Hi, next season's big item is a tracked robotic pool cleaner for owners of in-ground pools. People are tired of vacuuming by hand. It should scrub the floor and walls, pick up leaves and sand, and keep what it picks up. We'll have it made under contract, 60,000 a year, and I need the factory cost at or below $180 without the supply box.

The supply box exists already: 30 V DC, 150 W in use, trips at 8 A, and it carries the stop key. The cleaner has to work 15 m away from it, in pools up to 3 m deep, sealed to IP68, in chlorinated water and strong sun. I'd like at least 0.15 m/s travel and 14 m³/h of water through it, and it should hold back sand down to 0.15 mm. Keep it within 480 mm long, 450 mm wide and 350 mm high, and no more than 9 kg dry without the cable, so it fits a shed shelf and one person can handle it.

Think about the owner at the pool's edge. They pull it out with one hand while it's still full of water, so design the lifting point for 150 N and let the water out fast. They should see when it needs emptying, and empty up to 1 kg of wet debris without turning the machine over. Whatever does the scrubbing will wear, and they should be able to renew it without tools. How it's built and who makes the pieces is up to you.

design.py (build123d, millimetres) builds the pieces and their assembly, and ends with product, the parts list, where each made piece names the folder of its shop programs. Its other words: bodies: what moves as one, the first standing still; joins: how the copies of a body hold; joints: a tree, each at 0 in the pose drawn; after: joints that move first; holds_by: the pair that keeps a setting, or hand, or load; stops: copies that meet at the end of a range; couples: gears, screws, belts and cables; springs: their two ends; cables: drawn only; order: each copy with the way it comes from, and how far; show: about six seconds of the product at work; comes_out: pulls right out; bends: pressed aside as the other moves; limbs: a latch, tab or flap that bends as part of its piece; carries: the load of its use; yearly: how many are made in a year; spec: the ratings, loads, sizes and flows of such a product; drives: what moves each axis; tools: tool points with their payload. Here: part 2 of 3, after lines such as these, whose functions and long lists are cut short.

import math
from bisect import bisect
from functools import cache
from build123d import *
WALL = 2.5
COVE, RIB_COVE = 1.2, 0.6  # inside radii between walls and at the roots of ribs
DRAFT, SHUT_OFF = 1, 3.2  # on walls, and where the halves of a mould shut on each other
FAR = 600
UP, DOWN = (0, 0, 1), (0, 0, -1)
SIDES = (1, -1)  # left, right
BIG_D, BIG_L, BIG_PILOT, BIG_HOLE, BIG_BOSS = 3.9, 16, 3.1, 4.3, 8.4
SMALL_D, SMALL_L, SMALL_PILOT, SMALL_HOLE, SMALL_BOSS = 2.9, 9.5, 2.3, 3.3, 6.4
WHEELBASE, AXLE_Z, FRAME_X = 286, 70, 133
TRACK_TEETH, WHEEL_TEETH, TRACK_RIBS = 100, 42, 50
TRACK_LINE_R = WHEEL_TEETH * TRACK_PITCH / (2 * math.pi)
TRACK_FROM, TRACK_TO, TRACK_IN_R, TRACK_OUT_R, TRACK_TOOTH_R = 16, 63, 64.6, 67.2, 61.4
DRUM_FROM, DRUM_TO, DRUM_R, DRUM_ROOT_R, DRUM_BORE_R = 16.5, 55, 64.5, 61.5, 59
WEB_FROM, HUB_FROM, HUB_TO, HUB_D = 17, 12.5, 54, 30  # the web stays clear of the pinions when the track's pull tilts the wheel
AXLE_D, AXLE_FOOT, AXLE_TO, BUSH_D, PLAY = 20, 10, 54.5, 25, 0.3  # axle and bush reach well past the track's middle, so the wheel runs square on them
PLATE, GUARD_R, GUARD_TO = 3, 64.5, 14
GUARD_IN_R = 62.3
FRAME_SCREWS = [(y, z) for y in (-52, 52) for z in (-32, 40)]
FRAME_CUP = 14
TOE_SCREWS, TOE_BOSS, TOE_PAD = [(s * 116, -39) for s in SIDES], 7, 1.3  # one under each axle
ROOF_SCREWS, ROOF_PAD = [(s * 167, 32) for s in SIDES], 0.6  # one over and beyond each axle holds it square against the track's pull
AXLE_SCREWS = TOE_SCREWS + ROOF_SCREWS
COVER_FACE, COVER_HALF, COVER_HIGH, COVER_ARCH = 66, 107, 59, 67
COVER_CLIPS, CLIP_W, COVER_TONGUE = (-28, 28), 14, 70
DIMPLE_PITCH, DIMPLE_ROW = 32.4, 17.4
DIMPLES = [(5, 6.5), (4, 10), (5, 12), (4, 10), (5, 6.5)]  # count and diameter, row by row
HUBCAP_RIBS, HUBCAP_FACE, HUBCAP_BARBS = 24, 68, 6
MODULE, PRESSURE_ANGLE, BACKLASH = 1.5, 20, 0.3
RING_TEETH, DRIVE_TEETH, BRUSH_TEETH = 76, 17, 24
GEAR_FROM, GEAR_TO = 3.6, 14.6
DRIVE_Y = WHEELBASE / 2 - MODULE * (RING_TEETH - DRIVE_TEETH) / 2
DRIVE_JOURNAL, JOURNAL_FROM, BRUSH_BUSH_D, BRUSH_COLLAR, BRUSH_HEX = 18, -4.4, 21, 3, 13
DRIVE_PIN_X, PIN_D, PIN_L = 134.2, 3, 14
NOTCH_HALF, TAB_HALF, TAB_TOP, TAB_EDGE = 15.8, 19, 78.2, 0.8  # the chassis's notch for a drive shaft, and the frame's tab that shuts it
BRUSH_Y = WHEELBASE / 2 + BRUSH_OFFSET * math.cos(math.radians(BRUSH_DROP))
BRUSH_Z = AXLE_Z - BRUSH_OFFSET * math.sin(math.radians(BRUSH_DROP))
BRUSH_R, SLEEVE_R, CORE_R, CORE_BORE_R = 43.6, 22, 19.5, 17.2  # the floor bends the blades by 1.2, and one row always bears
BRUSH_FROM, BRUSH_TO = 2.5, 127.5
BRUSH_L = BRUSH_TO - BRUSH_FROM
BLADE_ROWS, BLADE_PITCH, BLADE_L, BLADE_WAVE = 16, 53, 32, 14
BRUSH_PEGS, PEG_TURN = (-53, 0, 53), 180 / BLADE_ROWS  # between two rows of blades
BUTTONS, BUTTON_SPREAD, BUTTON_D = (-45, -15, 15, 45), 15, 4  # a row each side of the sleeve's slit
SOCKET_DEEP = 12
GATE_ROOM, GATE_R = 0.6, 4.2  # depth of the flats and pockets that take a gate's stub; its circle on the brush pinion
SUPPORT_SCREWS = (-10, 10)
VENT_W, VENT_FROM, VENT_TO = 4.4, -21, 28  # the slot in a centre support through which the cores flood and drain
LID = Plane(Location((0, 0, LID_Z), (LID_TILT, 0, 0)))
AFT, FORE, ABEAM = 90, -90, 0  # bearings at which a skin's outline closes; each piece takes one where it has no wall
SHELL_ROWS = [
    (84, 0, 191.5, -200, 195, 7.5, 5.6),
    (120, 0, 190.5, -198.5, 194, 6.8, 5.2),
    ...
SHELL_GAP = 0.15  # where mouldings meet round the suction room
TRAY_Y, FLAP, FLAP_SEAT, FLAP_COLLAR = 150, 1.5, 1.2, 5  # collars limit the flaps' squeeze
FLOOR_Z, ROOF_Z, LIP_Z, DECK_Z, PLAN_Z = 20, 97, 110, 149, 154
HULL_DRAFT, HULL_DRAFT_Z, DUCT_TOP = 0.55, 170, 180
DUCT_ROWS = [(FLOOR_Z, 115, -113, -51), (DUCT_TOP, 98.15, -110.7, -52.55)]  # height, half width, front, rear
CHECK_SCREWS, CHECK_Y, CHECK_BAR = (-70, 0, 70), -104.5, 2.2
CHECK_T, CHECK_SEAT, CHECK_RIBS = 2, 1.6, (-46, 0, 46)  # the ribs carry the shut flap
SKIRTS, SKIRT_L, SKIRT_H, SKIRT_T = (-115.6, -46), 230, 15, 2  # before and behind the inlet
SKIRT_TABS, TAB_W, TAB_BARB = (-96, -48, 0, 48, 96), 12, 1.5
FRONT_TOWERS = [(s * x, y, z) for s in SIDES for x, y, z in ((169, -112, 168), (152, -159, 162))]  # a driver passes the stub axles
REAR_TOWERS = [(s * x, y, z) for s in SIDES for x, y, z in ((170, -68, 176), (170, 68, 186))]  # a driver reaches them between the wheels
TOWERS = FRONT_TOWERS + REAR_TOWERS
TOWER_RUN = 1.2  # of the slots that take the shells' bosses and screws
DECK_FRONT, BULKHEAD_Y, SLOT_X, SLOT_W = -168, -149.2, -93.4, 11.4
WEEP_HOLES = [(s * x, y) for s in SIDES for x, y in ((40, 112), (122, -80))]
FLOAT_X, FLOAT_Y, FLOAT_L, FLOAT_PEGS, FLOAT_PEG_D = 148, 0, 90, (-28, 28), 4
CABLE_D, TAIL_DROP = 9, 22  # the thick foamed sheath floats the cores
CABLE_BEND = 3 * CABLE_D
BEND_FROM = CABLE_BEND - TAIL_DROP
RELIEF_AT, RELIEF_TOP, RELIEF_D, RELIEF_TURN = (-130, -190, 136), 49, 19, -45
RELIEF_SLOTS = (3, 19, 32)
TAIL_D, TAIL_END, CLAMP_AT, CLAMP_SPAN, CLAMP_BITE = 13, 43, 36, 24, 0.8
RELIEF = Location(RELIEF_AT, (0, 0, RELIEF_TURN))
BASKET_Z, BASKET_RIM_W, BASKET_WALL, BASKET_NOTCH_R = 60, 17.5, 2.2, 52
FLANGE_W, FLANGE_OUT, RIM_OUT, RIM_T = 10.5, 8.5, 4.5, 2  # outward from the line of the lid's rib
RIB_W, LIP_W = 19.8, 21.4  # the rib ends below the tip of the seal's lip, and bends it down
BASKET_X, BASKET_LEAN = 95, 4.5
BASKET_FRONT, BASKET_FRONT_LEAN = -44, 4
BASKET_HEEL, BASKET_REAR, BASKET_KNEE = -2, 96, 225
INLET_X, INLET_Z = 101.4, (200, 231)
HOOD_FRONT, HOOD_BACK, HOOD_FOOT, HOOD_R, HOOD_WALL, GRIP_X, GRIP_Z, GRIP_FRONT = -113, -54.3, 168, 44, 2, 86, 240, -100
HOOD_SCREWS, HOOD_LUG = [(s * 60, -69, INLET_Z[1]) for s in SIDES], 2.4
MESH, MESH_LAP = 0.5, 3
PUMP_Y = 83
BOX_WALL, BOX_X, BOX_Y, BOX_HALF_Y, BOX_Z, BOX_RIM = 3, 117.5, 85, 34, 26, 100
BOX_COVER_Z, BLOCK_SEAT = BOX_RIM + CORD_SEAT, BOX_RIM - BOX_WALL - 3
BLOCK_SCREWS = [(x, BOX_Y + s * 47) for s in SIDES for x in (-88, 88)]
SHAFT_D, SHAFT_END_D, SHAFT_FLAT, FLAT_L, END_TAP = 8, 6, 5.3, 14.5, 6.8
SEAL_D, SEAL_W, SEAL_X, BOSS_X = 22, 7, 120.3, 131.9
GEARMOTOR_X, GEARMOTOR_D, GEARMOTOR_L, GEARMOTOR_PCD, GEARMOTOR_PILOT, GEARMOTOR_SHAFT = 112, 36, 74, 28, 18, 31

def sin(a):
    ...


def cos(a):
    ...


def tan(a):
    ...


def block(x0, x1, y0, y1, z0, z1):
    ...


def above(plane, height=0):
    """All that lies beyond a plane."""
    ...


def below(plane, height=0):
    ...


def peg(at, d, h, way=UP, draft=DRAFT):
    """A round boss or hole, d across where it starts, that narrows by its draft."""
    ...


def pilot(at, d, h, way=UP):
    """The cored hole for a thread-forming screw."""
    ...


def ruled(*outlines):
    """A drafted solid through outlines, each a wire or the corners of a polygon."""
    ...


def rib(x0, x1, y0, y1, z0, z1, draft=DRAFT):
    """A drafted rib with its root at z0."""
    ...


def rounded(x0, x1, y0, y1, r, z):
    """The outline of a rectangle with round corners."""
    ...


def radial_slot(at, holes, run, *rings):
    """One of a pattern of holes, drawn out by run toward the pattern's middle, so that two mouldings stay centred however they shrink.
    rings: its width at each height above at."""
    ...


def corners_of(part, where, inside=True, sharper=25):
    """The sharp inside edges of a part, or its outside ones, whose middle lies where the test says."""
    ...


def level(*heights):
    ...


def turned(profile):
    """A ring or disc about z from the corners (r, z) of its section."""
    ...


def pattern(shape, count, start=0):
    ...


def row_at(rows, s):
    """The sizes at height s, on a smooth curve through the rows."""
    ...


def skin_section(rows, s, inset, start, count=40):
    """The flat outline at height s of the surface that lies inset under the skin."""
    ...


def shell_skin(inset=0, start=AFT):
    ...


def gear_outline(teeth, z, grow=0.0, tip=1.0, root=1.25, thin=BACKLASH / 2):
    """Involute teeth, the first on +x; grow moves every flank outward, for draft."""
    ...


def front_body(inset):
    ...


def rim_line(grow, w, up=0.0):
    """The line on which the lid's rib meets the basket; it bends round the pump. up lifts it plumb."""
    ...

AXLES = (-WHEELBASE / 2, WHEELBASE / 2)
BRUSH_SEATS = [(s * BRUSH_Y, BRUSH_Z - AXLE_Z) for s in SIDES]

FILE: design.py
def oval(r, z, base=WHEELBASE):
    """The outline that runs round both axles."""
    a, b = -base / 2, base / 2
    return Wire([Edge.make_line((a, r, z), (b, r, z)), Edge.make_three_point_arc((b, r, z), (b + r, 0, z), (b, -r, z)),
                 Edge.make_line((b, -r, z), (a, -r, z)), Edge.make_three_point_arc((a, -r, z), (a - r, 0, z), (a, r, z))])


def along_track(k, base=WHEELBASE):
    """The place k teeth along the track's line from the top of the first wheel: x along the track, y outward from that line."""
    lap = base + math.pi * TRACK_LINE_R
    back, s = divmod(2 * lap * k / TRACK_TEETH, lap)
    place = Pos(min(s, base) - base / 2, 0) * Rot(0, 0, -math.degrees(max(s - base, 0) / TRACK_LINE_R)) * Pos(0, TRACK_LINE_R)
    return Rot(0, 0, 180 * back) * place


def make_track(base=WHEELBASE):
    """As it lies on the wheels; with a shorter base, as it is moulded."""
    low, high, tooth = TRACK_OUT_R - TRACK_LINE_R - 0.5, AXLE_Z - TRACK_LINE_R, TRACK_TOOTH_R - TRACK_LINE_R
    tread = ruled([(-3.4, low, TRACK_FROM + 0.3), (3.4, low, TRACK_FROM + 0.3), (3.4, low, TRACK_TO - 0.3), (-3.4, low, TRACK_TO - 0.3)],
                  [(-1.7, high, TRACK_FROM + 2.5), (1.7, high, TRACK_FROM + 2.5), (1.7, high, TRACK_TO - 5), (-1.7, high, TRACK_TO - 5)])
    cog = Solid.extrude(Face(Wire.make_polygon([(x, y, TRACK_FROM + 1) for x, y in ((-2.7, -0.5), (-1.9, tooth), (1.9, tooth), (2.7, -0.5))])),
                        (0, 0, DRUM_TO - TRACK_FROM - 1.6))
    with BuildPart() as track:
        extrude(Face(oval(TRACK_OUT_R, TRACK_FROM, base), [oval(TRACK_IN_R, TRACK_FROM, base)]), amount=TRACK_TO - TRACK_FROM, dir=UP)
        add([along_track((k + 0.5) * TRACK_TEETH / TRACK_RIBS, base) * tread for k in range(TRACK_RIBS)])
        add([along_track(k + 0.5, base) * cog for k in range(TRACK_TEETH)])
    return track.part


def drum_outline(z, less):
    """The wheel's teeth for the track; a tooth stands on +y."""
    corners = [(r - less, 90 + 360 * k / WHEEL_TEETH + math.degrees(side * (half - less) / r)) for k in range(WHEEL_TEETH)
               for r, half, side in ((DRUM_ROOT_R, 2.1, -1), (DRUM_R - 0.1, 1.6, -1), (DRUM_R - 0.1, 1.6, 1), (DRUM_ROOT_R, 2.1, 1))]
    return [(r * cos(a), r * sin(a), z) for r, a in corners]


def bush_key(grow):
    return rib(-BUSH_D / 2 - 1.1 - grow, 1 - BUSH_D / 2, -1.5 - grow, 1.5 + grow, HUB_FROM, HUB_FROM + 10 + grow)


def make_wheel():
    web = WEB_FROM + WALL
    with BuildPart() as wheel:
        add(ruled(drum_outline(DRUM_FROM, 0), drum_outline(DRUM_TO, 0.45)))
        add(turned([(0, GEAR_FROM + 0.9), (DRUM_ROOT_R - 0.4, GEAR_FROM + 0.9), (DRUM_ROOT_R - 0.2, GUARD_TO + 0.7),
                    (DRUM_R - 0.3, GUARD_TO + 0.7), (DRUM_R - 0.2, DRUM_FROM), (0, DRUM_FROM)]))  # with the track's inner flange
        add(ruled(gear_outline(RING_TEETH, GEAR_FROM + 0.9, 0.05, 1.2, 0.85, -BACKLASH / 2),
                  gear_outline(RING_TEETH, WEB_FROM, -0.07, 1.2, 0.85, -BACKLASH / 2)), mode=Mode.SUBTRACT)
        # the bore has a bead that holds the hubcap
        add(turned([(0, web), (DRUM_BORE_R - 0.8, web), (DRUM_BORE_R - 0.3, DRUM_TO - 4), (DRUM_BORE_R - 0.8, DRUM_TO - 4),
                    (DRUM_BORE_R - 0.8, DRUM_TO - 2.5), (DRUM_BORE_R - 0.2, DRUM_TO), (0, DRUM_TO)]), mode=Mode.SUBTRACT)
        add([peg((0, 0, WEB_FROM), HUB_D + 0.4, WEB_FROM - HUB_FROM, DOWN, 0.6), peg((0, 0, web), HUB_D, HUB_TO - web, draft=0.6)])
        fillet(corners_of(wheel, lambda at: level(web, GUARD_TO + 0.7)(at) or level(WEB_FROM)(at) and math.hypot(at.X, at.Y) < HUB_D), COVE)
        add(pattern(rib(HUB_D / 2 - 1, DRUM_BORE_R + 0.3, -0.9, 0.9, web, web + 12), 6))
        with BuildSketch(Plane.XY.offset(WEB_FROM)):  # the water drains through the web
            with PolarLocations(36, 6, 30):
                Circle(11)
        extrude(amount=WALL, mode=Mode.SUBTRACT)
        add([peg((0, 0, HUB_FROM), BUSH_D, HUB_TO - HUB_FROM, draft=0.5), bush_key(0.1)], mode=Mode.SUBTRACT)
    return wheel.part


def make_wheel_bush():
    with BuildPart() as bush:
        add([peg((0, 0, AXLE_FOOT + PLAY), HUB_D + 2, HUB_FROM - AXLE_FOOT - PLAY, draft=0), peg((0, 0, HUB_FROM), BUSH_D + 0.08, HUB_TO - HUB_FROM, draft=0.5)])
        chamfer(bush.edges().group_by(Axis.Z)[-1], 0.5)
        add(bush_key(0))
        add(peg((0, 0, PLATE), AXLE_D + PLAY, HUB_TO, draft=0.5), mode=Mode.SUBTRACT)
    return bush.part


def make_wheel_retainer():
    with BuildPart() as retainer:
        with BuildSketch(Plane.XZ):
            Polygon((BIG_HOLE / 2, 0), (HUB_D / 2, 0), (HUB_D / 2 - 0.1, 3.5), (HUB_D / 2 - 2, 3.5), (HUB_D / 2 - 2.2, WALL), (BIG_HOLE / 2, WALL), align=None)
        revolve(axis=Axis.Z)
    return retainer.part


def hubcap_window(z0, z1, grow=0.0):
    """Over each barb, so that the mould reaches it."""
    return block(DRUM_BORE_R - 1.25 + grow, 61, -5 - grow, 5 + grow, z0, z1)


def make_hubcap():
    face, edge = HUBCAP_FACE, DRUM_TO
    with BuildPart() as cap:
        with BuildSketch(Plane.XZ):  # dimpled centre, a fine groove, and the cone round it
            with BuildLine():
                ThreePointArc((0, face - 1.6), (5, face - 1.2), (10, face))
                Line((10, face), (26, face))
                ThreePointArc((26, face), (31, face - 0.7), (35.4, face - 2.6))
                Polyline((35.4, face - 2.6), (35.8, face - 3.4), (36.6, face - 3), (52, face - 9.5), (52, face - 12),
                         (35, face - 5.2), (26, face - 2.4), (11, face - 2.4), (0, face - 3.8), (0, face - 1.6))
            make_face()
            # the ring is the track's outer flange; its skirt centres the cap in the wheel
            Polygon((DRUM_R - 0.5, edge), (DRUM_R - 0.6, edge + 4.5), (62.2, edge + 4.5), (61.8, edge + 2), (56.2, edge + 2),
                    (56.1, edge), (56.25, edge - 7), (57.9, edge - 7), (DRUM_BORE_R - 0.9, edge), align=None)
        revolve(axis=Axis.Z)
        barb = turned([(57.5, edge - 6.8), (DRUM_BORE_R - 0.35, edge - 4.4), (DRUM_BORE_R - 0.35, edge - 4.1),
                       (57.5, edge - 4.1)]) & hubcap_window(edge - 8, edge, -1)
        add(pattern(hubcap_window(edge - 1, edge + 2), HUBCAP_BARBS, 180 / HUBCAP_RIBS), mode=Mode.SUBTRACT)
        add(pattern(barb, HUBCAP_BARBS, 180 / HUBCAP_RIBS))  # snap behind the wheel's bead
        spoke = Solid.extrude(Face(Wire.make_polygon([(r, -1, z) for r, z in ((40, face - 4.2), (52, face - 5.8), (62.8, edge + 4.2),
            (62.8, edge + 1.2), (51, edge + 1.8), (39, face - 5.5))])), (0, 2, 0)) & rib(30, 70, -0.9, 0.9, edge, face, 1.2)
        add(pattern(spoke, HUBCAP_RIBS))
    return cap.part


def make_side_frame():
    with BuildPart() as frame:
        add(ruled(oval(GUARD_R, 0), oval(GUARD_R - 0.15, GUARD_TO)))
        add(ruled(oval(GUARD_IN_R - 0.15, PLATE), oval(GUARD_IN_R, GUARD_TO)), mode=Mode.SUBTRACT)
        fillet(corners_of(frame, level(PLATE)), COVE)
        add([peg((*at, 0), 52, PLATE, draft=0) for at in BRUSH_SEATS])
        add([rib(-77, 77, z - 1, z + 1, PLATE, 12) for z in (-14, 20)])
        add([rib(*sorted((k * (COVER_TONGUE + PLAY), k * (COVER_TONGUE + 2.3))), *sorted((s * (COVER_HIGH - 4), s * (GUARD_IN_R + 0.5))), PLATE, 12)
             for s in SIDES for k in SIDES])  # locate the side cover
        add([peg((*at, 0), 15.4, FRAME_CUP, draft=DRAFT) for at in FRAME_SCREWS])
        add([peg((*at, 0), BIG_BOSS + 1.6, FRAME_CUP - WALL, draft=2) for at in FRAME_SCREWS], mode=Mode.SUBTRACT)
        add([peg((*at, 0), BIG_HOLE, FRAME_CUP, draft=0) for at in FRAME_SCREWS], mode=Mode.SUBTRACT)
        add([peg((*at, 0), BIG_BOSS + 3, 1, draft=45) for at in FRAME_SCREWS], mode=Mode.SUBTRACT)  # lead-in, and room for the cove at the spigot's root
        for y in (-DRIVE_Y, DRIVE_Y):  # a tab, whose pad lies on the chassis's drafted wall, shuts the notch for the drive shaft
            add([block(y - TAB_HALF, y + TAB_HALF, GUARD_R - 1, TAB_TOP - 1, 0, PLATE), rib(y - TAB_HALF, y + TAB_HALF, TAB_TOP - 2.2, TAB_TOP, 0, GUARD_TO, 0.6)])
            pad = [(-TAB_HALF, 0), (TAB_TOP - 1, 0), *((h, 0.05 - (HULL_DRAFT_Z - AXLE_Z - h) * tan(HULL_DRAFT)) for h in (TAB_TOP - 1, -TAB_HALF))]
            add(Solid.extrude(Face(Wire.make_polygon([(y - TAB_HALF, *at) for at in pad])), (2 * TAB_HALF, 0, 0)))
        chamfer(frame.edges().group_by(Axis.Y)[-1], TAB_EDGE)  # clears the cove under the chassis's deck
        for s, y in zip((-1, 1), AXLES):  # hollow stub axle on a ribbed foot, with a boss for the retainer's screw
            add([peg((y, 0, PLATE), AXLE_D, AXLE_TO - PLATE, draft=0.5), peg((y, 0, PLATE), 36.6, AXLE_FOOT - PLATE, draft=4)])
            add([Pos(y, 0) * Rot(0, 0, 90 + s * (a - 90)) * rib(17, reach, -1.2, 1.2, PLATE, 13)
                 for a, reach in ((53, 35.8), (90, 53), (140, 53), (235, 43.3), (275, 53))])
            add([peg((y, 0, 0), AXLE_D - 5, AXLE_TO - WALL, draft=0.5), peg((y, 0, 0), 31, AXLE_FOOT - PLATE, draft=4)], mode=Mode.SUBTRACT)
            add(peg((y, 0, AXLE_TO - WALL), BIG_BOSS, 12, DOWN))
            add(pilot((y, 0, AXLE_TO), BIG_PILOT, 15, DOWN), mode=Mode.SUBTRACT)
        chamfer([e for e in frame.edges().group_by(Axis.Z)[-1] if e.radius > BIG_D], 0.6)
        pads = [(at, TOE_PAD) for at in TOE_SCREWS] + [(at, ROOF_PAD) for at in ROOF_SCREWS]  # they lie on the chassis's drafted wall
        add([*(peg((*at, 0), 9, h, way) for at, high in pads for h, way in ((TOE_BOSS, UP), (high, DOWN))),
             *(peg((*at, 0), BRUSH_BUSH_D + 4, BRUSH_COLLAR, DOWN) for at in BRUSH_SEATS)])
        add([peg((*at, -high), BIG_HOLE + 0.2, TOE_BOSS + high, draft=0.65) for at, high in pads], mode=Mode.SUBTRACT)
        with BuildSketch():  # bearings of the brush bushes; a slot at both ends, so that one frame serves either side, takes the drive bush and sets the gears' centres
            with Locations(*BRUSH_SEATS):
                Circle(BRUSH_BUSH_D / 2)
            with Locations((-DRIVE_Y, 0), (DRIVE_Y, 0)):
                SlotCenterToCenter(0.8, SEAL_D + PLAY, rotation=90)
        extrude(amount=PLATE, both=True, mode=Mode.SUBTRACT)
        chamfer([e for e in frame.edges().group_by(Axis.Z)[0] if e.radius < BRUSH_BUSH_D / 2 + 1], 0.8)
        add([rib(-3.5, 3.5, *sorted((s * (COVER_HIGH - 2), s * (COVER_HIGH + 1.8))), PLATE, PLATE - GATE_ROOM) for s in SIDES], mode=Mode.SUBTRACT)  # take the side cover's gate
        for y in COVER_CLIPS:  # ledges for the side cover's barbs, each over a window
            for s in SIDES:
                add(block(y - CLIP_W / 2 - 1, y + CLIP_W / 2 + 1, s * (COVER_HIGH - 1), s * (GUARD_IN_R - 0.15), 0, PLATE + COVE + 0.5), mode=Mode.SUBTRACT)
                add(Solid.extrude(Face(Wire.make_polygon([(y - CLIP_W / 2, s * r, z)
                                                          for r, z in ((GUARD_IN_R + 0.5, 10.5), (COVER_HIGH + 1.2, 10.5),
                                                              (COVER_HIGH + 1.2, 11.5), (GUARD_IN_R + 0.5, GUARD_TO - 0.2))])), (CLIP_W, 0, 0)))
    return frame.part


def side_cover_body(inset):
    top = COVER_FACE - inset
    with BuildPart() as body:
        with BuildSketch(Plane.YZ) as section:
            Polygon(*[(s * y, z) for s in SIDES for y, z in ((COVER_HIGH + 1 - inset, PLATE - inset), (COVER_HIGH - inset, top - 4), (47, top))[::s]], align=None)
            fillet([v for v in section.vertices() if abs(abs(v.X) - 47) < 0.1], 30)
        extrude(amount=COVER_HALF + 10, both=True)
        add(rib(inset - COVER_HALF - 1, COVER_HALF + 1 - inset, -80, 80, -5, 75, 0.7), mode=Mode.INTERSECT)
        for y in AXLES:  # arches round the wheels, with a bevel
            add(Pos(y, 0) * turned([(0, -5), (COVER_ARCH - 1 + inset, -5), (COVER_ARCH + inset, top - 6 + 0.6 * inset),
                                    (COVER_ARCH + 3 + 0.6 * inset, top + 0.2), (0, top + 0.2)]), mode=Mode.SUBTRACT)
    return body.part


def cover_ends():
    """Only the middle of the long walls reaches into the frame; the mould shuts off along its leaning ends."""
    top = GUARD_TO + 0.5
    return [rib(*sorted((s * (COVER_TONGUE - top * tan(SHUT_OFF)), s * FAR)), -FAR, FAR, 0, top, SHUT_OFF) for s in SIDES]

def make_side_cover():
    with BuildPart() as room:
        hollow = add(side_cover_body(2.2))
        fillet(corners_of(room, lambda at: at.Z > COVER_FACE - 6 and abs(at.X) > 50, inside=False), 1)  # along the arches
        add(hollow.solid().fillet(1, corners_of(hollow, lambda at: at.Z > COVER_FACE - 8 and abs(at.X) < 50, inside=False)), mode=Mode.INTERSECT)  # along the long walls
    with BuildPart() as cover:
        add(side_cover_body(0))
        add(room.part, mode=Mode.SUBTRACT)
        add(cover_ends(), mode=Mode.SUBTRACT)
        for s in SIDES:
            for y in COVER_CLIPS:
                add(Solid.extrude(Face(Wire.make_polygon([(y - CLIP_W / 2, s * r, z)
                                                          for r, z in ((COVER_HIGH, 5), (COVER_HIGH + 0.9, 5),
                                                              (COVER_HIGH + 1.8, 9.6), (COVER_HIGH + 1.8, 10.4), (COVER_HIGH, 10.4))])), (CLIP_W, 0, 0)))
        for row, (count, d) in enumerate(DIMPLES):
            ball = (d * d / 4 + 1) / 2  # the dimples are 1 deep
            with Locations((0, (row - 2) * DIMPLE_ROW, COVER_FACE + ball - 1)), GridLocations(DIMPLE_PITCH, 0, count, 1):
                Sphere(ball, rotation=(90, 0, 0), mode=Mode.SUBTRACT)
    return cover.part


def pinion(teeth):
    return ruled(gear_outline(teeth, GEAR_FROM, 0.05), gear_outline(teeth, GEAR_TO, -0.05))


def make_drive_pinion():
    end, pin = GEARMOTOR_X + GEARMOTOR_SHAFT - FRAME_X, DRIVE_PIN_X - FRAME_X
    with BuildPart() as gear:
        add(pinion(DRIVE_TEETH))
        add(peg((0, 0, GEAR_FROM), DRIVE_JOURNAL, GEAR_FROM - JOURNAL_FROM, DOWN, 0.6))
        chamfer(gear.edges().group_by(Axis.Z)[0], 0.5)
        add(turned([(0, end + 2.4), (6.2, end + 2.4), (6.3, GEAR_FROM + 2.5), (8.5, GEAR_FROM + 2.5), (8.7, GEAR_TO), (0, GEAR_TO)]), mode=Mode.SUBTRACT)
        add([peg((0, 0, JOURNAL_FROM), SHAFT_D + 0.4, pin + 2 - JOURNAL_FROM), peg((0, 0, pin + 2), SHAFT_D + 0.1, end - pin - 2, draft=0),
             peg((0, 0, end), 3.4, 3, draft=0)], mode=Mode.SUBTRACT)
        add(rib(-PIN_L / 2 - 0.3, PIN_L / 2 + 0.3, -PIN_D / 2 - 0.13, PIN_D / 2 + 0.13, JOURNAL_FROM, pin + PIN_D / 2 + 0.2, 0.6), mode=Mode.SUBTRACT)  # takes the shaft's cross pin
    return gear.part


def make_drive_bush():
    """Carries the pinion's journal. It sits behind the lip seal in the same bore, keeps grit from it, and pilots the side frame."""
    foot, top = SEAL_X + SEAL_W + 0.2 - FRAME_X, GEAR_FROM - PLAY
    with BuildPart() as bush:
        add(turned([(0, foot), (SEAL_D / 2 - 0.4, foot), (SEAL_D / 2 + 0.03, foot + 0.7), (SEAL_D / 2 + 0.1, top - 0.8), (SEAL_D / 2 - 0.5, top), (0, top)]))
        add(peg((0, 0, top), DRIVE_JOURNAL + 0.15, top - foot, DOWN, 0.6), mode=Mode.SUBTRACT)
    return bush.part


def hexagon(across, z):
    return [(across / 2 / cos(30) * cos(60 * k), across / 2 / cos(30) * sin(60 * k), z) for k in range(6)]


def make_brush_pinion():
    shoulder = BRUSH_TO - FRAME_X
    with BuildPart() as gear:
        add(pinion(BRUSH_TEETH))
        add(ruled(hexagon(BRUSH_HEX + 0.22, GEAR_FROM), hexagon(BRUSH_HEX - 0.3, shoulder - SOCKET_DEEP)))
        add(turned([(7.4, GEAR_TO), (7.6, GEAR_FROM + WALL), (13.4, GEAR_FROM + WALL), (13.6, GEAR_TO)]), mode=Mode.SUBTRACT)
        fillet(corners_of(gear, level(GEAR_FROM + WALL)), COVE)
        add(peg((0, 0, GEAR_TO), 9.6, GEAR_TO - shoulder + SOCKET_DEEP - WALL, DOWN), mode=Mode.SUBTRACT)
        fillet(corners_of(gear, level(shoulder - SOCKET_DEEP + WALL)), 0.5)
        add(peg((0, 0, 0), BIG_HOLE, 30, DOWN, 0), mode=Mode.SUBTRACT)
    return gear.part


def make_brush_bush():
    """Turns with the brush, on the pinion's hexagon, between the pinion and the core."""
    r, back, face = (BRUSH_BUSH_D - PLAY) / 2, BRUSH_TO - FRAME_X, -BRUSH_COLLAR - PLAY
    with BuildPart() as bush:
        with BuildSketch(Plane.XZ):
            Polygon((0, back), (25.5, back), (25.4, -0.8), (23.6, -0.8), (23.5, face), (r + 0.04, face),
                    (r - 0.04, GEAR_FROM - 0.4), (r - 0.4, GEAR_FROM), (0, GEAR_FROM), align=None)
        revolve(axis=Axis.Z)
        fillet(corners_of(bush, level(face)), 1)
        add(ruled(hexagon(BRUSH_HEX + 0.37, GEAR_FROM), hexagon(BRUSH_HEX + 0.15, back)), mode=Mode.SUBTRACT)
    return bush.part


def peg_places():
    """A row of pegs; z of each points outward."""
    return [Location((CORE_R - 1, 0, z), (0, 90, 0)) for z in BRUSH_PEGS]


def button_places():
    """Opposite the pegs; z of each points outward."""
    return [Location((0, s * BUTTON_SPREAD / 2, z), (0, -90, 0)) for s in SIDES for z in BUTTONS]


def make_brush_core():
    top = BRUSH_L / 2
    with BuildPart() as core:
        Cylinder(CORE_R, BRUSH_L, rotation=(0, 0, 90))
        chamfer(core.edges().filter_by(GeomType.CIRCLE), 0.5)
        with BuildSketch():  # the flat is drafted both ways from the parting
            Polygon(*[(x, CORE_R - GATE_ROOM - abs(x) * tan(DRAFT)) for x in (-8, 0, 8)], (0, 2 * CORE_R), align=None)
        extrude(amount=top, both=True, mode=Mode.SUBTRACT)
        add([place * peg((0, 0, 0), 4.8, 3.3, draft=12) for place in peg_places()])
        add([peg((0, 0, -top), 2 * CORE_BORE_R + 0.8, BRUSH_L - WALL, draft=0.6), peg((0, 0, -top), 2 * CORE_BORE_R + 1.5, 1, draft=45)], mode=Mode.SUBTRACT)
        add([peg((0, 0, top - WALL), 19, SOCKET_DEEP, DOWN), peg((0, 0, top - SOCKET_DEEP - WALL), BIG_BOSS, 12, DOWN)])
        add(ruled(hexagon(BRUSH_HEX + 0.15, top), hexagon(BRUSH_HEX - 0.15, top - SOCKET_DEEP)), mode=Mode.SUBTRACT)
        add(turned([(GATE_R + dr, top - SOCKET_DEEP - dz) for dr, dz in ((-1.4, 0), (-1.2, GATE_ROOM), (1.2, GATE_ROOM), (1.4, 0))]), mode=Mode.SUBTRACT)
        add([pilot((0, 0, top - SOCKET_DEEP), BIG_PILOT, 15, DOWN),
             *(place * peg((0, 0, 12), BUTTON_D, 10, draft=-DRAFT) for place in button_places())], mode=Mode.SUBTRACT)
    return core.part


def blades(angle):
    """One row of blades. The rows shift to and fro twice a turn, so that they sweep most of the width."""
    out, end = [], BRUSH_L / 2 - 0.5
    for k in range(3):
        middle = end - BLADE_L / 2 - k * BLADE_PITCH - BLADE_WAVE * abs(sin(angle - PEG_TURN))

        def edge(r, t, half):
            z0, z1 = max(middle - half, -end), min(middle + half, end)
            return [(r, -t, z0), (r, t, z0), (r, t, z1), (r, -t, z1)]
        if middle + BLADE_L / 2 + end > 2.5:
            out.append(Rot(0, 0, angle) * ruled(edge(SLEEVE_R - 0.5, 1.4, BLADE_L / 2 + 5), edge(SLEEVE_R + 5, 1.25, BLADE_L / 2 + 1.2),
                                                edge(BRUSH_R - 1, 1, BLADE_L / 2), edge(BRUSH_R, 0.5, BLADE_L / 2 - 0.8)))
    return out


def make_brush_sleeve():
    """A bladed strip that is wrapped round the core and buttoned into it; it peels off for renewal."""
    turn, head = Rot(0, 0, PEG_TURN), math.sqrt(CORE_BORE_R ** 2 - (BUTTON_SPREAD / 2 + BUTTON_D / 2 + 0.8) ** 2) - 1.2
    button = turned([(0, head - 2), (BUTTON_D / 2 - 0.6, head - 2), (BUTTON_D / 2 + 0.8, head - 0.5), (BUTTON_D / 2 + 0.8, head),
                     (BUTTON_D / 2, head), (BUTTON_D / 2, CORE_R - 0.3), (0, CORE_R - 0.3)])
    with BuildPart() as sleeve:
        Cylinder(SLEEVE_R, BRUSH_L, rotation=(0, 0, 180 + PEG_TURN))
        add([blade for k in range(BLADE_ROWS) for blade in blades(360 * k / BLADE_ROWS)])
        Cylinder(CORE_R - 0.1, BRUSH_L, rotation=(0, 0, 180 + PEG_TURN), mode=Mode.SUBTRACT)
        add([turn * place * button for place in button_places()])
        add([*(turn * place * peg((0, 0, 0), 4.8, 4, draft=12) for place in peg_places()),
             turn * block(-SLEEVE_R - 1, 0, -0.5, 0.5, -BRUSH_L, BRUSH_L)], mode=Mode.SUBTRACT)
    return sleeve.part


def make_brush_support():
    """Carries the inner ends of two brush halves; z runs along them and y points up."""
    half, top = BRUSH_FROM - 0.6, ROOF_Z - BRUSH_Z
    with BuildPart() as support:
        with BuildSketch():
            Circle(25)
            Polygon((-11, 20), (11, 20), (14, top), (-14, top), align=None)
        extrude(amount=half - 0.4, both=True)
        for s in SIDES:
            add(peg((0, 0, 0), 2 * CORE_BORE_R + 0.5, 11, (0, 0, s), 0.7))
        chamfer([e for e in support.edges() if abs(e.center().Z) > 10], 0.6)
        fillet(corners_of(support, level(half - 0.4, 0.4 - half)), COVE)
        add([peg((0, 0, 0), 2 * CORE_BORE_R - 4.6, 11, (0, 0, s), -0.8) for s in SIDES], mode=Mode.SUBTRACT)
        add([rib(-VENT_W / 2, VENT_W / 2, VENT_FROM, VENT_TO, s * 11, 0) for s in SIDES], mode=Mode.SUBTRACT)
        add([peg((x, top, 0), SMALL_BOSS + 0.6, 10, (0, -1, 0), 0) for x in SUPPORT_SCREWS])
        add([pilot((x, top, 0), SMALL_PILOT, 8.5, (0, -1, 0)) for x in SUPPORT_SCREWS], mode=Mode.SUBTRACT)
    return support.part


# ---------------------------------------------------------------- chassis

def chassis_plan(inset):
    """The plan of the chassis, just inside the shell."""
    rows = [(r[0], 0, *r[2:]) for r in SHELL_ROWS]
    return ruled(*(Pos(0, 0, z - PLAN_Z) * skin_section(rows, PLAN_Z, WALL + inset + gap, ABEAM) for z, gap in ((0, 2.8), (170, 0.4))))


def hull(inset, top):
    """The tub, arched over both brushes."""
    line = [(124.5 - inset, FLOOR_Z + inset), (125.3 - inset, 55 + 0.3 * inset), (149.6 - 0.56 * inset, ROOF_Z + inset), (220, ROOF_Z + inset), (220, top)]
    with BuildPart() as tub:
        with BuildSketch(Plane.YZ) as side:
            Polygon(*line, *[(-y, z) for y, z in line[::-1]], align=None)
            fillet([v for v in side.vertices() if v.Y < 60], 8 - inset)
            fillet([v for v in side.vertices() if abs(v.X) < 160 and v.Y > 60], COVE + inset)
        extrude(amount=FAR / 2, both=True)
        add(rib(inset - FRAME_X, FRAME_X - inset, -FAR, FAR, HULL_DRAFT_Z, 0, HULL_DRAFT), mode=Mode.INTERSECT)
        add(chassis_plan(inset), mode=Mode.INTERSECT)
    return tub.part


def duct(inset, z0, z1):
    def outline(z):
        _, half, front, rear = row_at(DUCT_ROWS, z)
        return rounded(inset - half, half - inset, front + inset, rear - inset, 2, z)
    return ruled(outline(z0), outline(z1))


def tower(at, inset):
    """A hollow post on the deck; the shell's screw goes up into it."""
    x, y, z = at
    return peg((x, y, z - inset), 14.5 - 2 * inset, z - inset - DECK_Z + bool(inset), DOWN, -DRAFT)


def tower_slot(at, *rings):
    return radial_slot(at, FRONT_TOWERS if at in FRONT_TOWERS else REAR_TOWERS, TOWER_RUN, *rings)


def tower_collar(at):
    """Its flanks guide the shell's boss."""
    return tower_slot(at, (12, 0), (11.8, 2)) - tower_slot(at, (8.2, 0), (8.3, 1.2), (9.4, 2))


def block_post(at, inset, top):
    return peg((*at, top), 9 - 2 * inset, top - FLOOR_Z - 1 + 2 * bool(inset), DOWN, -0.8)


def clamp_places():
    return [tuple((RELIEF * Pos(s * CLAMP_SPAN / 2, CLAMP_AT, -TAIL_DROP)).position) for s in SIDES]


def chassis_notches():
    """The front wall stops at a low lip, and the cable comes in at a corner."""
    return [rib(4 - FRAME_X, FRAME_X - 4, -240, -160, 160, LIP_Z, SHUT_OFF), rib(-150, -106.5, -230, -169.5, 160, ROOF_Z + WALL, SHUT_OFF)]


def shaft_notches():
    """The drive shafts come down through the side walls."""
    return [rib(*sorted((s * 120, s * 145)), DRIVE_Y - NOTCH_HALF, DRIVE_Y + NOTCH_HALF, 160, AXLE_Z - 14.6, 0.7) for s in SIDES]


def deck():
    """Reaches over both tracks and round the rear to the shell; it thins toward its edge."""
    half = [(FRAME_X - 1, DECK_Z - 0.7), (190, DECK_Z), (190, DECK_Z + WALL)]
    section = [(s * x, z) for s in SIDES for x, z in half[::s]]
    return ruled(*([(x, y, z) for x, z in section] for y in (DECK_FRONT, 200))) & shell_skin(WALL + SHELL_GAP, FORE)


def bulkhead_slab():
    return rib(-185, 185, BULKHEAD_Y - 1.8, BULKHEAD_Y + 1.8, ROOF_Z + 0.5, 215, 0.55)


def bulkhead():
    """Shuts the body in front, so that the pump draws through the inlet; the cable lies in a slot."""
    with BuildPart() as wall:
        add([bulkhead_slab(), *(block(s * (FRAME_X - 2), s * 184, BULKHEAD_Y - 4, BULKHEAD_Y + 4, DECK_Z, DECK_Z + WALL) for s in SIDES)])
        add([block(s * (FRAME_X - 2), s * FAR, -FAR, 0, 0, DECK_Z + 1) for s in SIDES], mode=Mode.SUBTRACT)
        fillet(corners_of(wall, lambda at: level(DECK_Z + WALL)(at) and FRAME_X < abs(at.X) < 180), COVE)
        add(front_body(WALL + SHELL_GAP), mode=Mode.INTERSECT)
        add(rib(SLOT_X - SLOT_W / 2, SLOT_X + SLOT_W / 2, -160, -140, RELIEF_AT[2] - TAIL_DROP - CABLE_D / 2 - 0.5, 220, -0.55), mode=Mode.SUBTRACT)
    return wall.part


def cradle():
    """Four ribs that carry the basket's foot and guide it on all sides."""
    foot, top = FLOOR_Z + WALL, BASKET_Z + 18
    with BuildPart() as ribs:
        for s in SIDES:
            add([rib(s * 60 - 1.3, s * 60 + 1.3, -53, 20, foot, top, 0.6), rib(*sorted((s * 84, s * (FRAME_X - 1.9))), -24.3, -21.7, foot, top, 0.6)])
        add(basket_body(-PLAY, 0) & above(Plane.XY, BASKET_Z), mode=Mode.SUBTRACT)
    return ribs.part


def toe_pockets(grow=0.0):
    """They core out the blocks for the toe screws from below."""
    return [rib(*sorted((s * (123.4 - grow), s * (129.2 + grow))), y - 2.1 - grow, y + 2.1 + grow, FLOOR_Z - 1, AXLE_Z + z - 3.6 + grow)
            for s in SIDES for y, z in TOE_SCREWS]


def make_chassis():
    with BuildPart() as room:
        add(hull(WALL, 165))
        add([duct(0, FLOOR_Z, 170), bulkhead_slab(), *(block_post(at, 0, BLOCK_SEAT) for at in BLOCK_SCREWS)], mode=Mode.SUBTRACT)
        fillet(corners_of(room, lambda at: at.Z < 160, inside=False), COVE)
    with BuildPart() as throat:
        add(duct(WALL, FLOOR_Z - 1, DUCT_TOP - WALL))
        fillet(throat.edges().group_by(Axis.Z)[-1], COVE)
    with BuildPart() as chassis:
        add(hull(0, DECK_Z + WALL))
        add(deck())
        fillet(corners_of(chassis, lambda at: at.Z > DECK_Z - 1 and abs(at.X) > FRAME_X - 1 and at.Y > DECK_FRONT + 1), COVE)
        add([duct(0, DECK_Z, DUCT_TOP), *(tower(at, 0) for at in TOWERS)])
        fillet(corners_of(chassis, lambda at: level(DECK_Z + WALL)(at) and abs(at.X) > FRAME_X), COVE)
        add([room.part, block(-120, 120, BULKHEAD_Y - 4, BULKHEAD_Y + 4, ROOF_Z + 6, 160)], mode=Mode.SUBTRACT)
        add([*chassis_notches(), *shaft_notches()], mode=Mode.SUBTRACT)
        add(bulkhead())
        add([tower_collar(at) for at in TOWERS])
        add([rib(*sorted((math.copysign(FRAME_X - 2, x), x)), y - 1, y + 1, DECK_Z + 1, DECK_Z + 12) for x, y, _ in TOWERS])  # stiffen the deck
        add([rib(*sorted((s * 121.3, s * 131)), y - 4.3, y + 4.3, foot + 2, AXLE_Z + z + 4.2)
             for s in SIDES for places, foot in ((TOE_SCREWS, FLOOR_Z), (ROOF_SCREWS, ROOF_Z)) for y, z in places])
        add([peg((s * (FRAME_X - 2), y, AXLE_Z + z), BIG_BOSS + 1.4, FRAME_CUP - WALL + 2, (s, 0, 0), 2)
             for s in SIDES for y, z in FRAME_SCREWS])  # spigots for the side frames
        add([peg((s * FLOAT_X, FLOAT_Y + y, DECK_Z + WALL), FLOAT_PEG_D, 16) for s in SIDES for y in FLOAT_PEGS])
        fillet(corners_of(chassis, lambda at: FRAME_X - 2 < abs(at.X) < FRAME_X and abs(at.Y) < 60 and at.Z < 120), COVE)
        add(cradle())
        fillet(corners_of(chassis, lambda at: 58 < abs(at.X) < FRAME_X and -54 < at.Y < 20 and FLOOR_Z + 1 < at.Z < BASKET_Z + 17), RIB_COVE)
        add([peg(at, BIG_BOSS - 0.4, at[2] - ROOF_Z - 1, DOWN, -DRAFT) for at in clamp_places()])
        add(RELIEF * rib(-9, 9, CLAMP_AT - 1.5, CLAMP_AT + 1.5, ROOF_Z + 1 - RELIEF_AT[2], CLAMP_BITE - TAIL_DROP - TAIL_D / 2))  # saddle under the cable's sleeve
        add(peg((0, 0, FLOOR_Z), 6.5, 5, DOWN, 3))  # takes the sprue
        add([rib(-SKIRT_L / 2 - 1.8, SKIRT_L / 2 + 1.8, y - 3, y + 3, FLOOR_Z + 1, FLOOR_Z - 4, 0.6) for y in SKIRTS])
        for y in SKIRTS:  # a flared groove for each skirt, and slots through the floor for its tabs
            add([rib(-SKIRT_L / 2 - 0.5, SKIRT_L / 2 + 0.5, y - 1.45, y + 1.45, FLOOR_Z - 4, FLOOR_Z, 5),
                 *(rib(x - TAB_W / 2, x + TAB_W / 2, y - 1.1, y + 1.1, FLOOR_Z, FLOOR_Z + WALL + 0.1) for x in SKIRT_TABS)], mode=Mode.SUBTRACT)
        add([throat.part, *(block_post(at, WALL, BLOCK_SEAT - 14) for at in BLOCK_SCREWS),
             *(tower(at, WALL) for at in TOWERS)], mode=Mode.SUBTRACT)
        add(ruled(*(rounded(-92, 92, CHECK_Y + 6, -58, 4, z) for z in (DUCT_TOP - 5, DUCT_TOP))), mode=Mode.SUBTRACT)
        add([*(peg((x, CHECK_Y, DUCT_TOP), SMALL_BOSS, 10, DOWN) for x in CHECK_SCREWS),
             *(rib(x - 1.1, x + 1.1, CHECK_Y + 4, -54, DUCT_TOP, DUCT_TOP - 5) for x in CHECK_RIBS)])
        add([*(pilot((s * (FRAME_X + FRAME_CUP), y, AXLE_Z + z), BIG_PILOT, FRAME_CUP + 4.5, (-s, 0, 0)) for s in SIDES for y, z in FRAME_SCREWS),
             *(pilot((s * FRAME_X, y, AXLE_Z + z), BIG_PILOT, 10, (-s, 0, 0)) for s in SIDES for y, z in AXLE_SCREWS),
             *toe_pockets(), *(peg((*at, FLOOR_Z), 4, 3, draft=0) for at in WEEP_HOLES),
             *(pilot((*at, BLOCK_SEAT), BIG_PILOT, 15, DOWN) for at in BLOCK_SCREWS), *(pilot(at, BIG_PILOT, 15, DOWN) for at in clamp_places()),
             *(pilot((x, CHECK_Y, DUCT_TOP), SMALL_PILOT, 7.5, DOWN) for x in CHECK_SCREWS), *(tower_slot(at, (BIG_HOLE, -4), (BIG_HOLE, 1)) for at in TOWERS),
             *(peg((0, s * BRUSH_Y + y, ROOF_Z), SMALL_HOLE, 3, draft=0) for s in SIDES for y in SUPPORT_SCREWS)], mode=Mode.SUBTRACT)
    return chassis.part


def make_check_flap():
    with BuildPart() as flap:
        with BuildSketch():
            with Locations((0, -82)):
                RectangleRounded(194, 55, 6)
            with Locations(*[(x, CHECK_Y) for x in CHECK_SCREWS]):
                Circle(FLAP_COLLAR / 2 + 0.1, mode=Mode.SUBTRACT)
        extrude(amount=CHECK_T)
    return flap.part


def make_flap_clamp():
    with BuildPart() as bar:
        with BuildSketch():
            RectangleRounded(176, 9, 2)
        extrude(amount=CHECK_BAR)
        add([rib(-84, 84, 3.1, 4.5, CHECK_BAR, 6), *(peg((x, 0, 0), FLAP_COLLAR, CHECK_SEAT, DOWN, 0) for x in CHECK_SCREWS)])
        with Locations(*[(x, 0, CHECK_BAR) for x in CHECK_SCREWS]):
            Hole(SMALL_HOLE / 2)
    return bar.part


SEAL_TOP, SEAL_LAP = Plane((0, 0, 42.5), z_dir=(sin(40), 0, cos(40))), 2.9


def seal_grooves():
    return [rib(*sorted((s * (SLOT_W / 2 + 0.75), s * 10)), -1.45, 1.45, 0, 50, 0.55) for s in SIDES]


def make_slot_seal():
    """A soft plug over the cable; its grooves slide down the edges of the bulkhead's slot, and the shell keeps it there."""
    with BuildPart() as seal:
        add(rib(-SLOT_W / 2 - SEAL_LAP, SLOT_W / 2 + SEAL_LAP, -3.2, 3.2, 0, 49.5, 0.6))
        add([*seal_grooves(), above(SEAL_TOP)], mode=Mode.SUBTRACT)
    return seal.part


def make_skirt():
    """Its arrowheads go up through the floor and catch on it; y = 0 is the floor's underside."""
    neck = TAB_W / 2 - 0.2
    arrow = [(neck, 0), (neck, WALL), (TAB_W / 2 + TAB_BARB, WALL), (TAB_W / 2 + TAB_BARB, WALL + 1.5), (neck - 2, WALL + 6)]
    with BuildPart() as skirt:
        with BuildSketch() as outline:
            Polygon((-SKIRT_L / 2, 0), (-SKIRT_L / 2, -SKIRT_H), (SKIRT_L / 2, -SKIRT_H), (SKIRT_L / 2, 0),
                    *[(x + s * u, v) for x in SKIRT_TABS[::-1] for s in SIDES for u, v in arrow[::s]], align=None)
            fillet(outline.vertices().group_by(Axis.Y)[0], 1.5)
        extrude(amount=SKIRT_T)
    return skirt.part


def make_float():
    with BuildPart() as foam:
        add(ruled(rounded(-21, 31, -FLOAT_L / 2, FLOAT_L / 2, 8, 0), rounded(-20.4, 28, 1 - FLOAT_L / 2, FLOAT_L / 2 - 1, 8, 24),
                  rounded(-20, 20, 2 - FLOAT_L / 2, FLOAT_L / 2 - 2, 8, 42)))
        add([peg((0, y, 0), FLOAT_PEG_D - 0.3, 17) for y in FLOAT_PEGS], mode=Mode.SUBTRACT)
    return foam.part


def cable_way(d, top, end):
    """Down from the top, round the bend and out along y."""
    with BuildPart() as way:
        add(peg((0, 0, BEND_FROM), d, top - BEND_FROM, draft=0))
        add(Solid.revolve(Face(Wire.make_circle(d / 2, Plane.XY.offset(BEND_FROM))), 90, Axis((0, CABLE_BEND, BEND_FROM), (1, 0, 0))))
        add(peg((0, CABLE_BEND, -TAIL_DROP), d, end - CABLE_BEND, (0, 1, 0), 0))
    return way.part


def make_supply_lead():
    """The stretch of the floating cable on which the bend relief is moulded."""
    return cable_way(CABLE_D, RELIEF_TOP - 6, TAIL_END + 6)


def make_bend_relief():
    with BuildPart() as relief:
        add(cable_way(TAIL_D, BEND_FROM + 1, TAIL_END))
        with BuildSketch(Plane.XZ) as sleeve:
            Polygon((0, -16), (0, RELIEF_TOP), (RELIEF_D / 2 - 0.5, RELIEF_TOP), (RELIEF_D / 2, -9),
                    (RELIEF_D / 2 - 0.4, -9.5), (RELIEF_D / 2 - 0.5, -11), (5, -16), align=None)
            fillet(sleeve.vertices().group_by(Axis.Y)[-1].sort_by(Axis.X)[-1], 1.2)
        revolve(axis=Axis.Z)
        add([peg((0, CLAMP_AT + s * 4.5, -TAIL_DROP), TAIL_D + 4, 2.5, (0, s, 0), 0) for s in SIDES])  # a collar each side of the clamp
        add(cable_way(CABLE_D, RELIEF_TOP, TAIL_END), mode=Mode.SUBTRACT)
        add(peg((0, 0, RELIEF_TOP), 13.4, RELIEF_TOP - BEND_FROM, DOWN, 1.5), mode=Mode.SUBTRACT)
        for z in RELIEF_SLOTS:  # slots from both sides let it bend
            add([block(s * 1.6, s * 12, -12, 12, z - 2, z + 2) for s in SIDES], mode=Mode.SUBTRACT)
    return relief.part


def make_cable_clamp():
    r = TAIL_D / 2 - CLAMP_BITE
    with BuildPart() as clamp:
        with BuildSketch():
            SlotOverall(CLAMP_SPAN + 9, 8.6)
        extrude(amount=3)
        with BuildSketch(Plane.XZ):
            Circle(r + 2.2)
            split(bisect_by=Plane.XZ, keep=Keep.BOTTOM)
        extrude(amount=4.3, both=True)
        add(rib(-20, 20, -4.2, 4.2, 0, 10), mode=Mode.INTERSECT)
        add(peg((0, -5, 0), 2 * r, 10, (0, 1, 0), 0), mode=Mode.SUBTRACT)
        with Locations((-CLAMP_SPAN / 2, 0, 3), (CLAMP_SPAN / 2, 0, 3)):
            Hole(BIG_HOLE / 2)
    return clamp.part


# ---------------------------------------------------------------- basket

BASKET_SLOPE = math.degrees(math.atan2(BASKET_REAR - BASKET_HEEL, BASKET_KNEE - BASKET_Z))
# The basket's outer faces; z of each points inward, y up the face.
BASKET_FRONT_FACE = Plane((0, BASKET_FRONT, BASKET_Z), x_dir=(-1, 0, 0), z_dir=(0, cos(BASKET_FRONT_LEAN), sin(BASKET_FRONT_LEAN)))
BASKET_REAR_FACE = Plane((0, BASKET_HEEL, BASKET_Z), x_dir=(1, 0, 0), z_dir=(0, -cos(BASKET_SLOPE), sin(BASKET_SLOPE)))
BASKET_SIDE_FACES = [Plane((s * BASKET_X, 0, BASKET_Z), x_dir=(0, -s, 0), z_dir=(-s * cos(BASKET_LEAN), 0, sin(BASKET_LEAN))) for s in SIDES]
# Windows in those faces, by their corners
FRONT_WINDOW = [(3, 10), (87, 10), (95, 116), (3, 116)]  # the bar over it lies against the duct
SIDE_WINDOW = [(7, 10), (35, 10), (43.5, 138), (-69, 138)]
REAR_WINDOW = [(10, 10), (87, 10), (98, 178), (64, 178), (64, 88), (42, 56), (10, 44)]
FLOOR_WINDOW = [(-86, -35), (86, -35), (86, -11), (-86, -11)]


def pane(corners, grow, z0, z1, hand=1):
    """A window, or with grow the mesh that laps over its edges."""
    with BuildPart() as plate:
        with BuildSketch(Plane.XY.offset(z0)) as outline:
            make_face(Wire.make_polygon([(hand * x, y) for x, y in corners[::hand]]).edges())
            fillet(outline.vertices(), 3)
            if grow:
                offset(amount=grow)
        extrude(amount=z1 - z0, dir=UP)
    return plate.part


def basket_body(inset, top):
    with BuildPart() as body:
        add(block(-150, 150, -100, 150, BASKET_Z + inset, 300) & below(LID, top))
        back = Plane((0, BASKET_REAR, BASKET_KNEE), x_dir=(1, 0, 0), z_dir=(0, -cos(2), sin(2)))
        for face in (BASKET_FRONT_FACE, BASKET_REAR_FACE, back, *BASKET_SIDE_FACES):
            add(below(face, inset), mode=Mode.SUBTRACT)
        if not inset:
            fillet([e for e in body.edges() if abs(e.center().X) > 90 and abs(e.tangent_at().Z) > 0.5], 3)
        add(peg((0, PUMP_Y, 280), 2 * (BASKET_NOTCH_R - 0.8 + inset), 200, DOWN, -DRAFT), mode=Mode.SUBTRACT)  # stands round the pump
    return body.part


def rim_band(inner, outer, foot, high):
    """An upright, drafted wall along the basket's rim, on the plane at foot."""
    def solid(grow, lean):
        return ruled(rim_line(grow, FLANGE_W, foot - FLANGE_W), rim_line(grow - lean * high * tan(DRAFT), FLANGE_W, foot + high - FLANGE_W))
    return LID.location * (solid(outer, 1) - solid(inner, -1))


def mesh_places():
    """Sunk into the inside of the basket's faces; the panel of the other hand is the same one turned over."""
    def place(face, hand):
        return face.location * (Pos(0, 0, BASKET_WALL - MESH) if hand > 0 else Location((0, 0, BASKET_WALL), (0, 180, 0)))
    return {"front": [place(BASKET_FRONT_FACE, 1)], "side": [place(face, s) for face, s in zip(BASKET_SIDE_FACES, SIDES)],
            "rear": [place(BASKET_REAR_FACE, s) for s in SIDES], "floor": [Pos(0, 0, BASKET_Z + BASKET_WALL - MESH)]}


def meshes():
    panels = {"front": make_front_mesh(), "side": make_side_mesh(), "rear": make_rear_mesh(), "floor": make_floor_mesh()}
    return [place * panels[name] for name, places in mesh_places().items() for place in places]

def make_basket():
    """The frame is moulded over the mesh."""
    top = FLANGE_W + BASKET_WALL
    with BuildPart() as basket:
        add(basket_body(0, top))
        add(LID.location * ruled(rim_line(FLANGE_OUT, FLANGE_W), rim_line(FLANGE_OUT, FLANGE_W, BASKET_WALL)))  # flange
        add(rib(-INLET_X - 1, INLET_X + 1, -62.5, -55, INLET_Z[1], INLET_Z[1] + 2.6))  # the hood's tongue bears on it
        add([rib(x - 5, x + 5, y - 4.5, -61, z, z + HOOD_LUG) for x, y, z in HOOD_SCREWS])
        add([rib(*sorted((s * (INLET_X - 1.8), s * (INLET_X + 0.4))), HOOD_BACK + 0.2, -50, INLET_Z[0], HOOD_FOOT, 0.6)
             for s in SIDES])  # the hood's side walls bear on them
        for s, face in zip(SIDES, BASKET_SIDE_FACES):  # ribbed pads for the fingers
            add([face.location * Pos(s * (44 - 3 * k), 161) * rib(-0.8, 0.8, -5, 5, 0.2, -0.7, 12) for k in range(5)])
        add(basket_body(BASKET_WALL, 30), mode=Mode.SUBTRACT)
        add(rim_band(RIM_OUT, RIM_OUT + RIM_T, top - 0.5, BASKET_RIM_W - top + 0.5))
        add(basket_windows(1) + basket_windows(-1), mode=Mode.SUBTRACT)
        add(pane(FLOOR_WINDOW, 0, BASKET_Z - 1, BASKET_Z + 3), mode=Mode.SUBTRACT)
        add([block(-INLET_X, INLET_X, -70, -50, *INLET_Z), *(peg(at, SMALL_HOLE, HOOD_LUG, draft=0) for at in HOOD_SCREWS)], mode=Mode.SUBTRACT)
        add(meshes(), mode=Mode.SUBTRACT)
    return basket.part


def seal_body(section):
    """A solid through lines of the rim, each so far outward and so high."""
    return LID.location * ruled(*(rim_line(grow, FLANGE_W, w - FLANGE_W) for grow, w in section))


def make_rim_seal():
    """Grips the basket's rim. The lid's rib bends its lip down, and the dirty water presses the lip against the rib."""
    foot, top, out = FLANGE_W + BASKET_WALL + 0.3, BASKET_RIM_W + 1.1, RIM_OUT + RIM_T
    with BuildPart() as seal:
        add(seal_body([(out + 1.3, foot), (out + 1.1, top)]))
        add(seal_body([(RIM_OUT - 0.4, top), (-1.2, LIP_W)]))
        add(seal_body([(RIM_OUT - 1.4, foot), (RIM_OUT - 1.5, top - 0.6), (-2.2, LIP_W - 0.4), (-2.25, LIP_W)]), mode=Mode.SUBTRACT)
        add(rim_band(RIM_OUT + 0.15, out - 0.15, foot, BASKET_RIM_W - foot), mode=Mode.SUBTRACT)
    return seal.part


def basket_windows(hand, grow=0.0):
    """The front, side and rear windows of one hand. Their edges run level, so that slides form them."""
    faces = ((BASKET_FRONT_FACE, FRONT_WINDOW, (0, -150, 0)), (BASKET_SIDE_FACES[SIDES.index(hand)], SIDE_WINDOW, (100 * hand, 0, 0)),
             (BASKET_REAR_FACE, REAR_WINDOW, (0, 200, 0)))
    return [Solid.extrude(face.location * pane(corners, grow, 0, BASKET_WALL, hand).faces().sort_by(Axis.Z)[-1], way) for face, corners, way in faces]


def make_front_mesh():
    corners = FRONT_WINDOW[1:3]
    return pane(corners + [(-x, y) for x, y in corners[::-1]], MESH_LAP, 0, MESH)


def make_side_mesh():
    return pane(SIDE_WINDOW, MESH_LAP, 0, MESH)


def make_rear_mesh():
    return pane(REAR_WINDOW, MESH_LAP, 0, MESH)


def make_floor_mesh():
    return pane(FLOOR_WINDOW, MESH_LAP, 0, MESH)


def hood_body(inset):
    """A quarter barrel over the duct, open below; behind, a tongue reaches into the basket's inlet."""
    top, front = INLET_Z[1] - 0.2 - inset, HOOD_FRONT + inset
    with BuildPart() as body:
        with BuildSketch(Plane.YZ) as side:
            Polygon((front, HOOD_FOOT - inset), (-40, HOOD_FOOT - inset), (-40, top), (front + 1, top), align=None)
            fillet(side.vertices().group_by(Axis.Y)[-1].sort_by(Axis.X)[0], HOOD_R - inset)
        extrude(amount=120, both=True)
        add(rib(inset - INLET_X - 0.2, INLET_X + 0.2 - inset, -200, 0, HOOD_FOOT - 3, 240, 0.55), mode=Mode.INTERSECT)
        add(above(BASKET_FRONT_FACE, 7 + bool(inset == HOOD_WALL)), mode=Mode.SUBTRACT)
    return body.part


def under_tongue():
    return rib(-FAR, FAR, HOOD_BACK - 0.36, 0, HOOD_FOOT - 5, INLET_Z[0] + 0.2, 0.55)


def grip(grow, front, rear):
    """A shelf for the fingers, open to the front."""
    return rib(-GRIP_X - grow, GRIP_X + grow, front, rear, 205, GRIP_Z + grow, 0.55)


def make_basket_hood():
    def pocket(y, less):
        return [(less - GRIP_X, y, 205), (GRIP_X - less, y, 205), (GRIP_X - less, y, GRIP_Z - less), (less - GRIP_X, y, GRIP_Z - less)]
    with BuildPart() as hood:
        add(hood_body(0))
        add(grip(0, GRIP_FRONT, GRIP_FRONT + 24) - ruled(pocket(GRIP_FRONT - 1, 2.3), pocket(GRIP_FRONT + 21.5, 2.6)))
        for s in SIDES:  # barbs that catch inside the basket's inlet
            add(BASKET_FRONT_FACE.location * ruled(*([(s * (x - less), y, z + less * k)
                                                      for x, z, k in ((INLET_X - 1.2, 2.3, 1), (INLET_X + 0.7, 2.3, 1),
                                                                      (INLET_X + 0.7, 3.1, 0), (INLET_X - 1.2, 6.9, -1))] for y, less in ((138, 0), (154, 0.2)))))
        add(block(4 - INLET_X, INLET_X - 4, HOOD_FRONT - 1.5, HOOD_FRONT + 1, 181, 183))  # bead along the mouth
        add([rib(*sorted((s * (INLET_X - 1), s * (INLET_X + 1.6))), HOOD_FRONT + 1.5, HOOD_BACK - 1, HOOD_FOOT, HOOD_FOOT + 14, 0.55) for s in SIDES])  # its cuff
        add([hood_body(HOOD_WALL), under_tongue()], mode=Mode.SUBTRACT)
        add([peg(at, SMALL_BOSS, 9, DOWN) for at in HOOD_SCREWS])
        add([pilot(at, SMALL_PILOT, 7.8, DOWN) for at in HOOD_SCREWS], mode=Mode.SUBTRACT)
    return hood.part


# ---------------------------------------------------------------- motor block

def box_outline(grow, z):
    return rounded(-BOX_X - grow, BOX_X + grow, BOX_Y - BOX_HALF_Y - grow, BOX_Y + BOX_HALF_Y + grow, 4 + grow, z)


def box_flange(z0, z1):
    return ruled(*(rounded(-BOX_X - 9.5, BOX_X + 9.5, BOX_Y - 52, BOX_Y + 52, 9, z) for z in (z0, z1)))
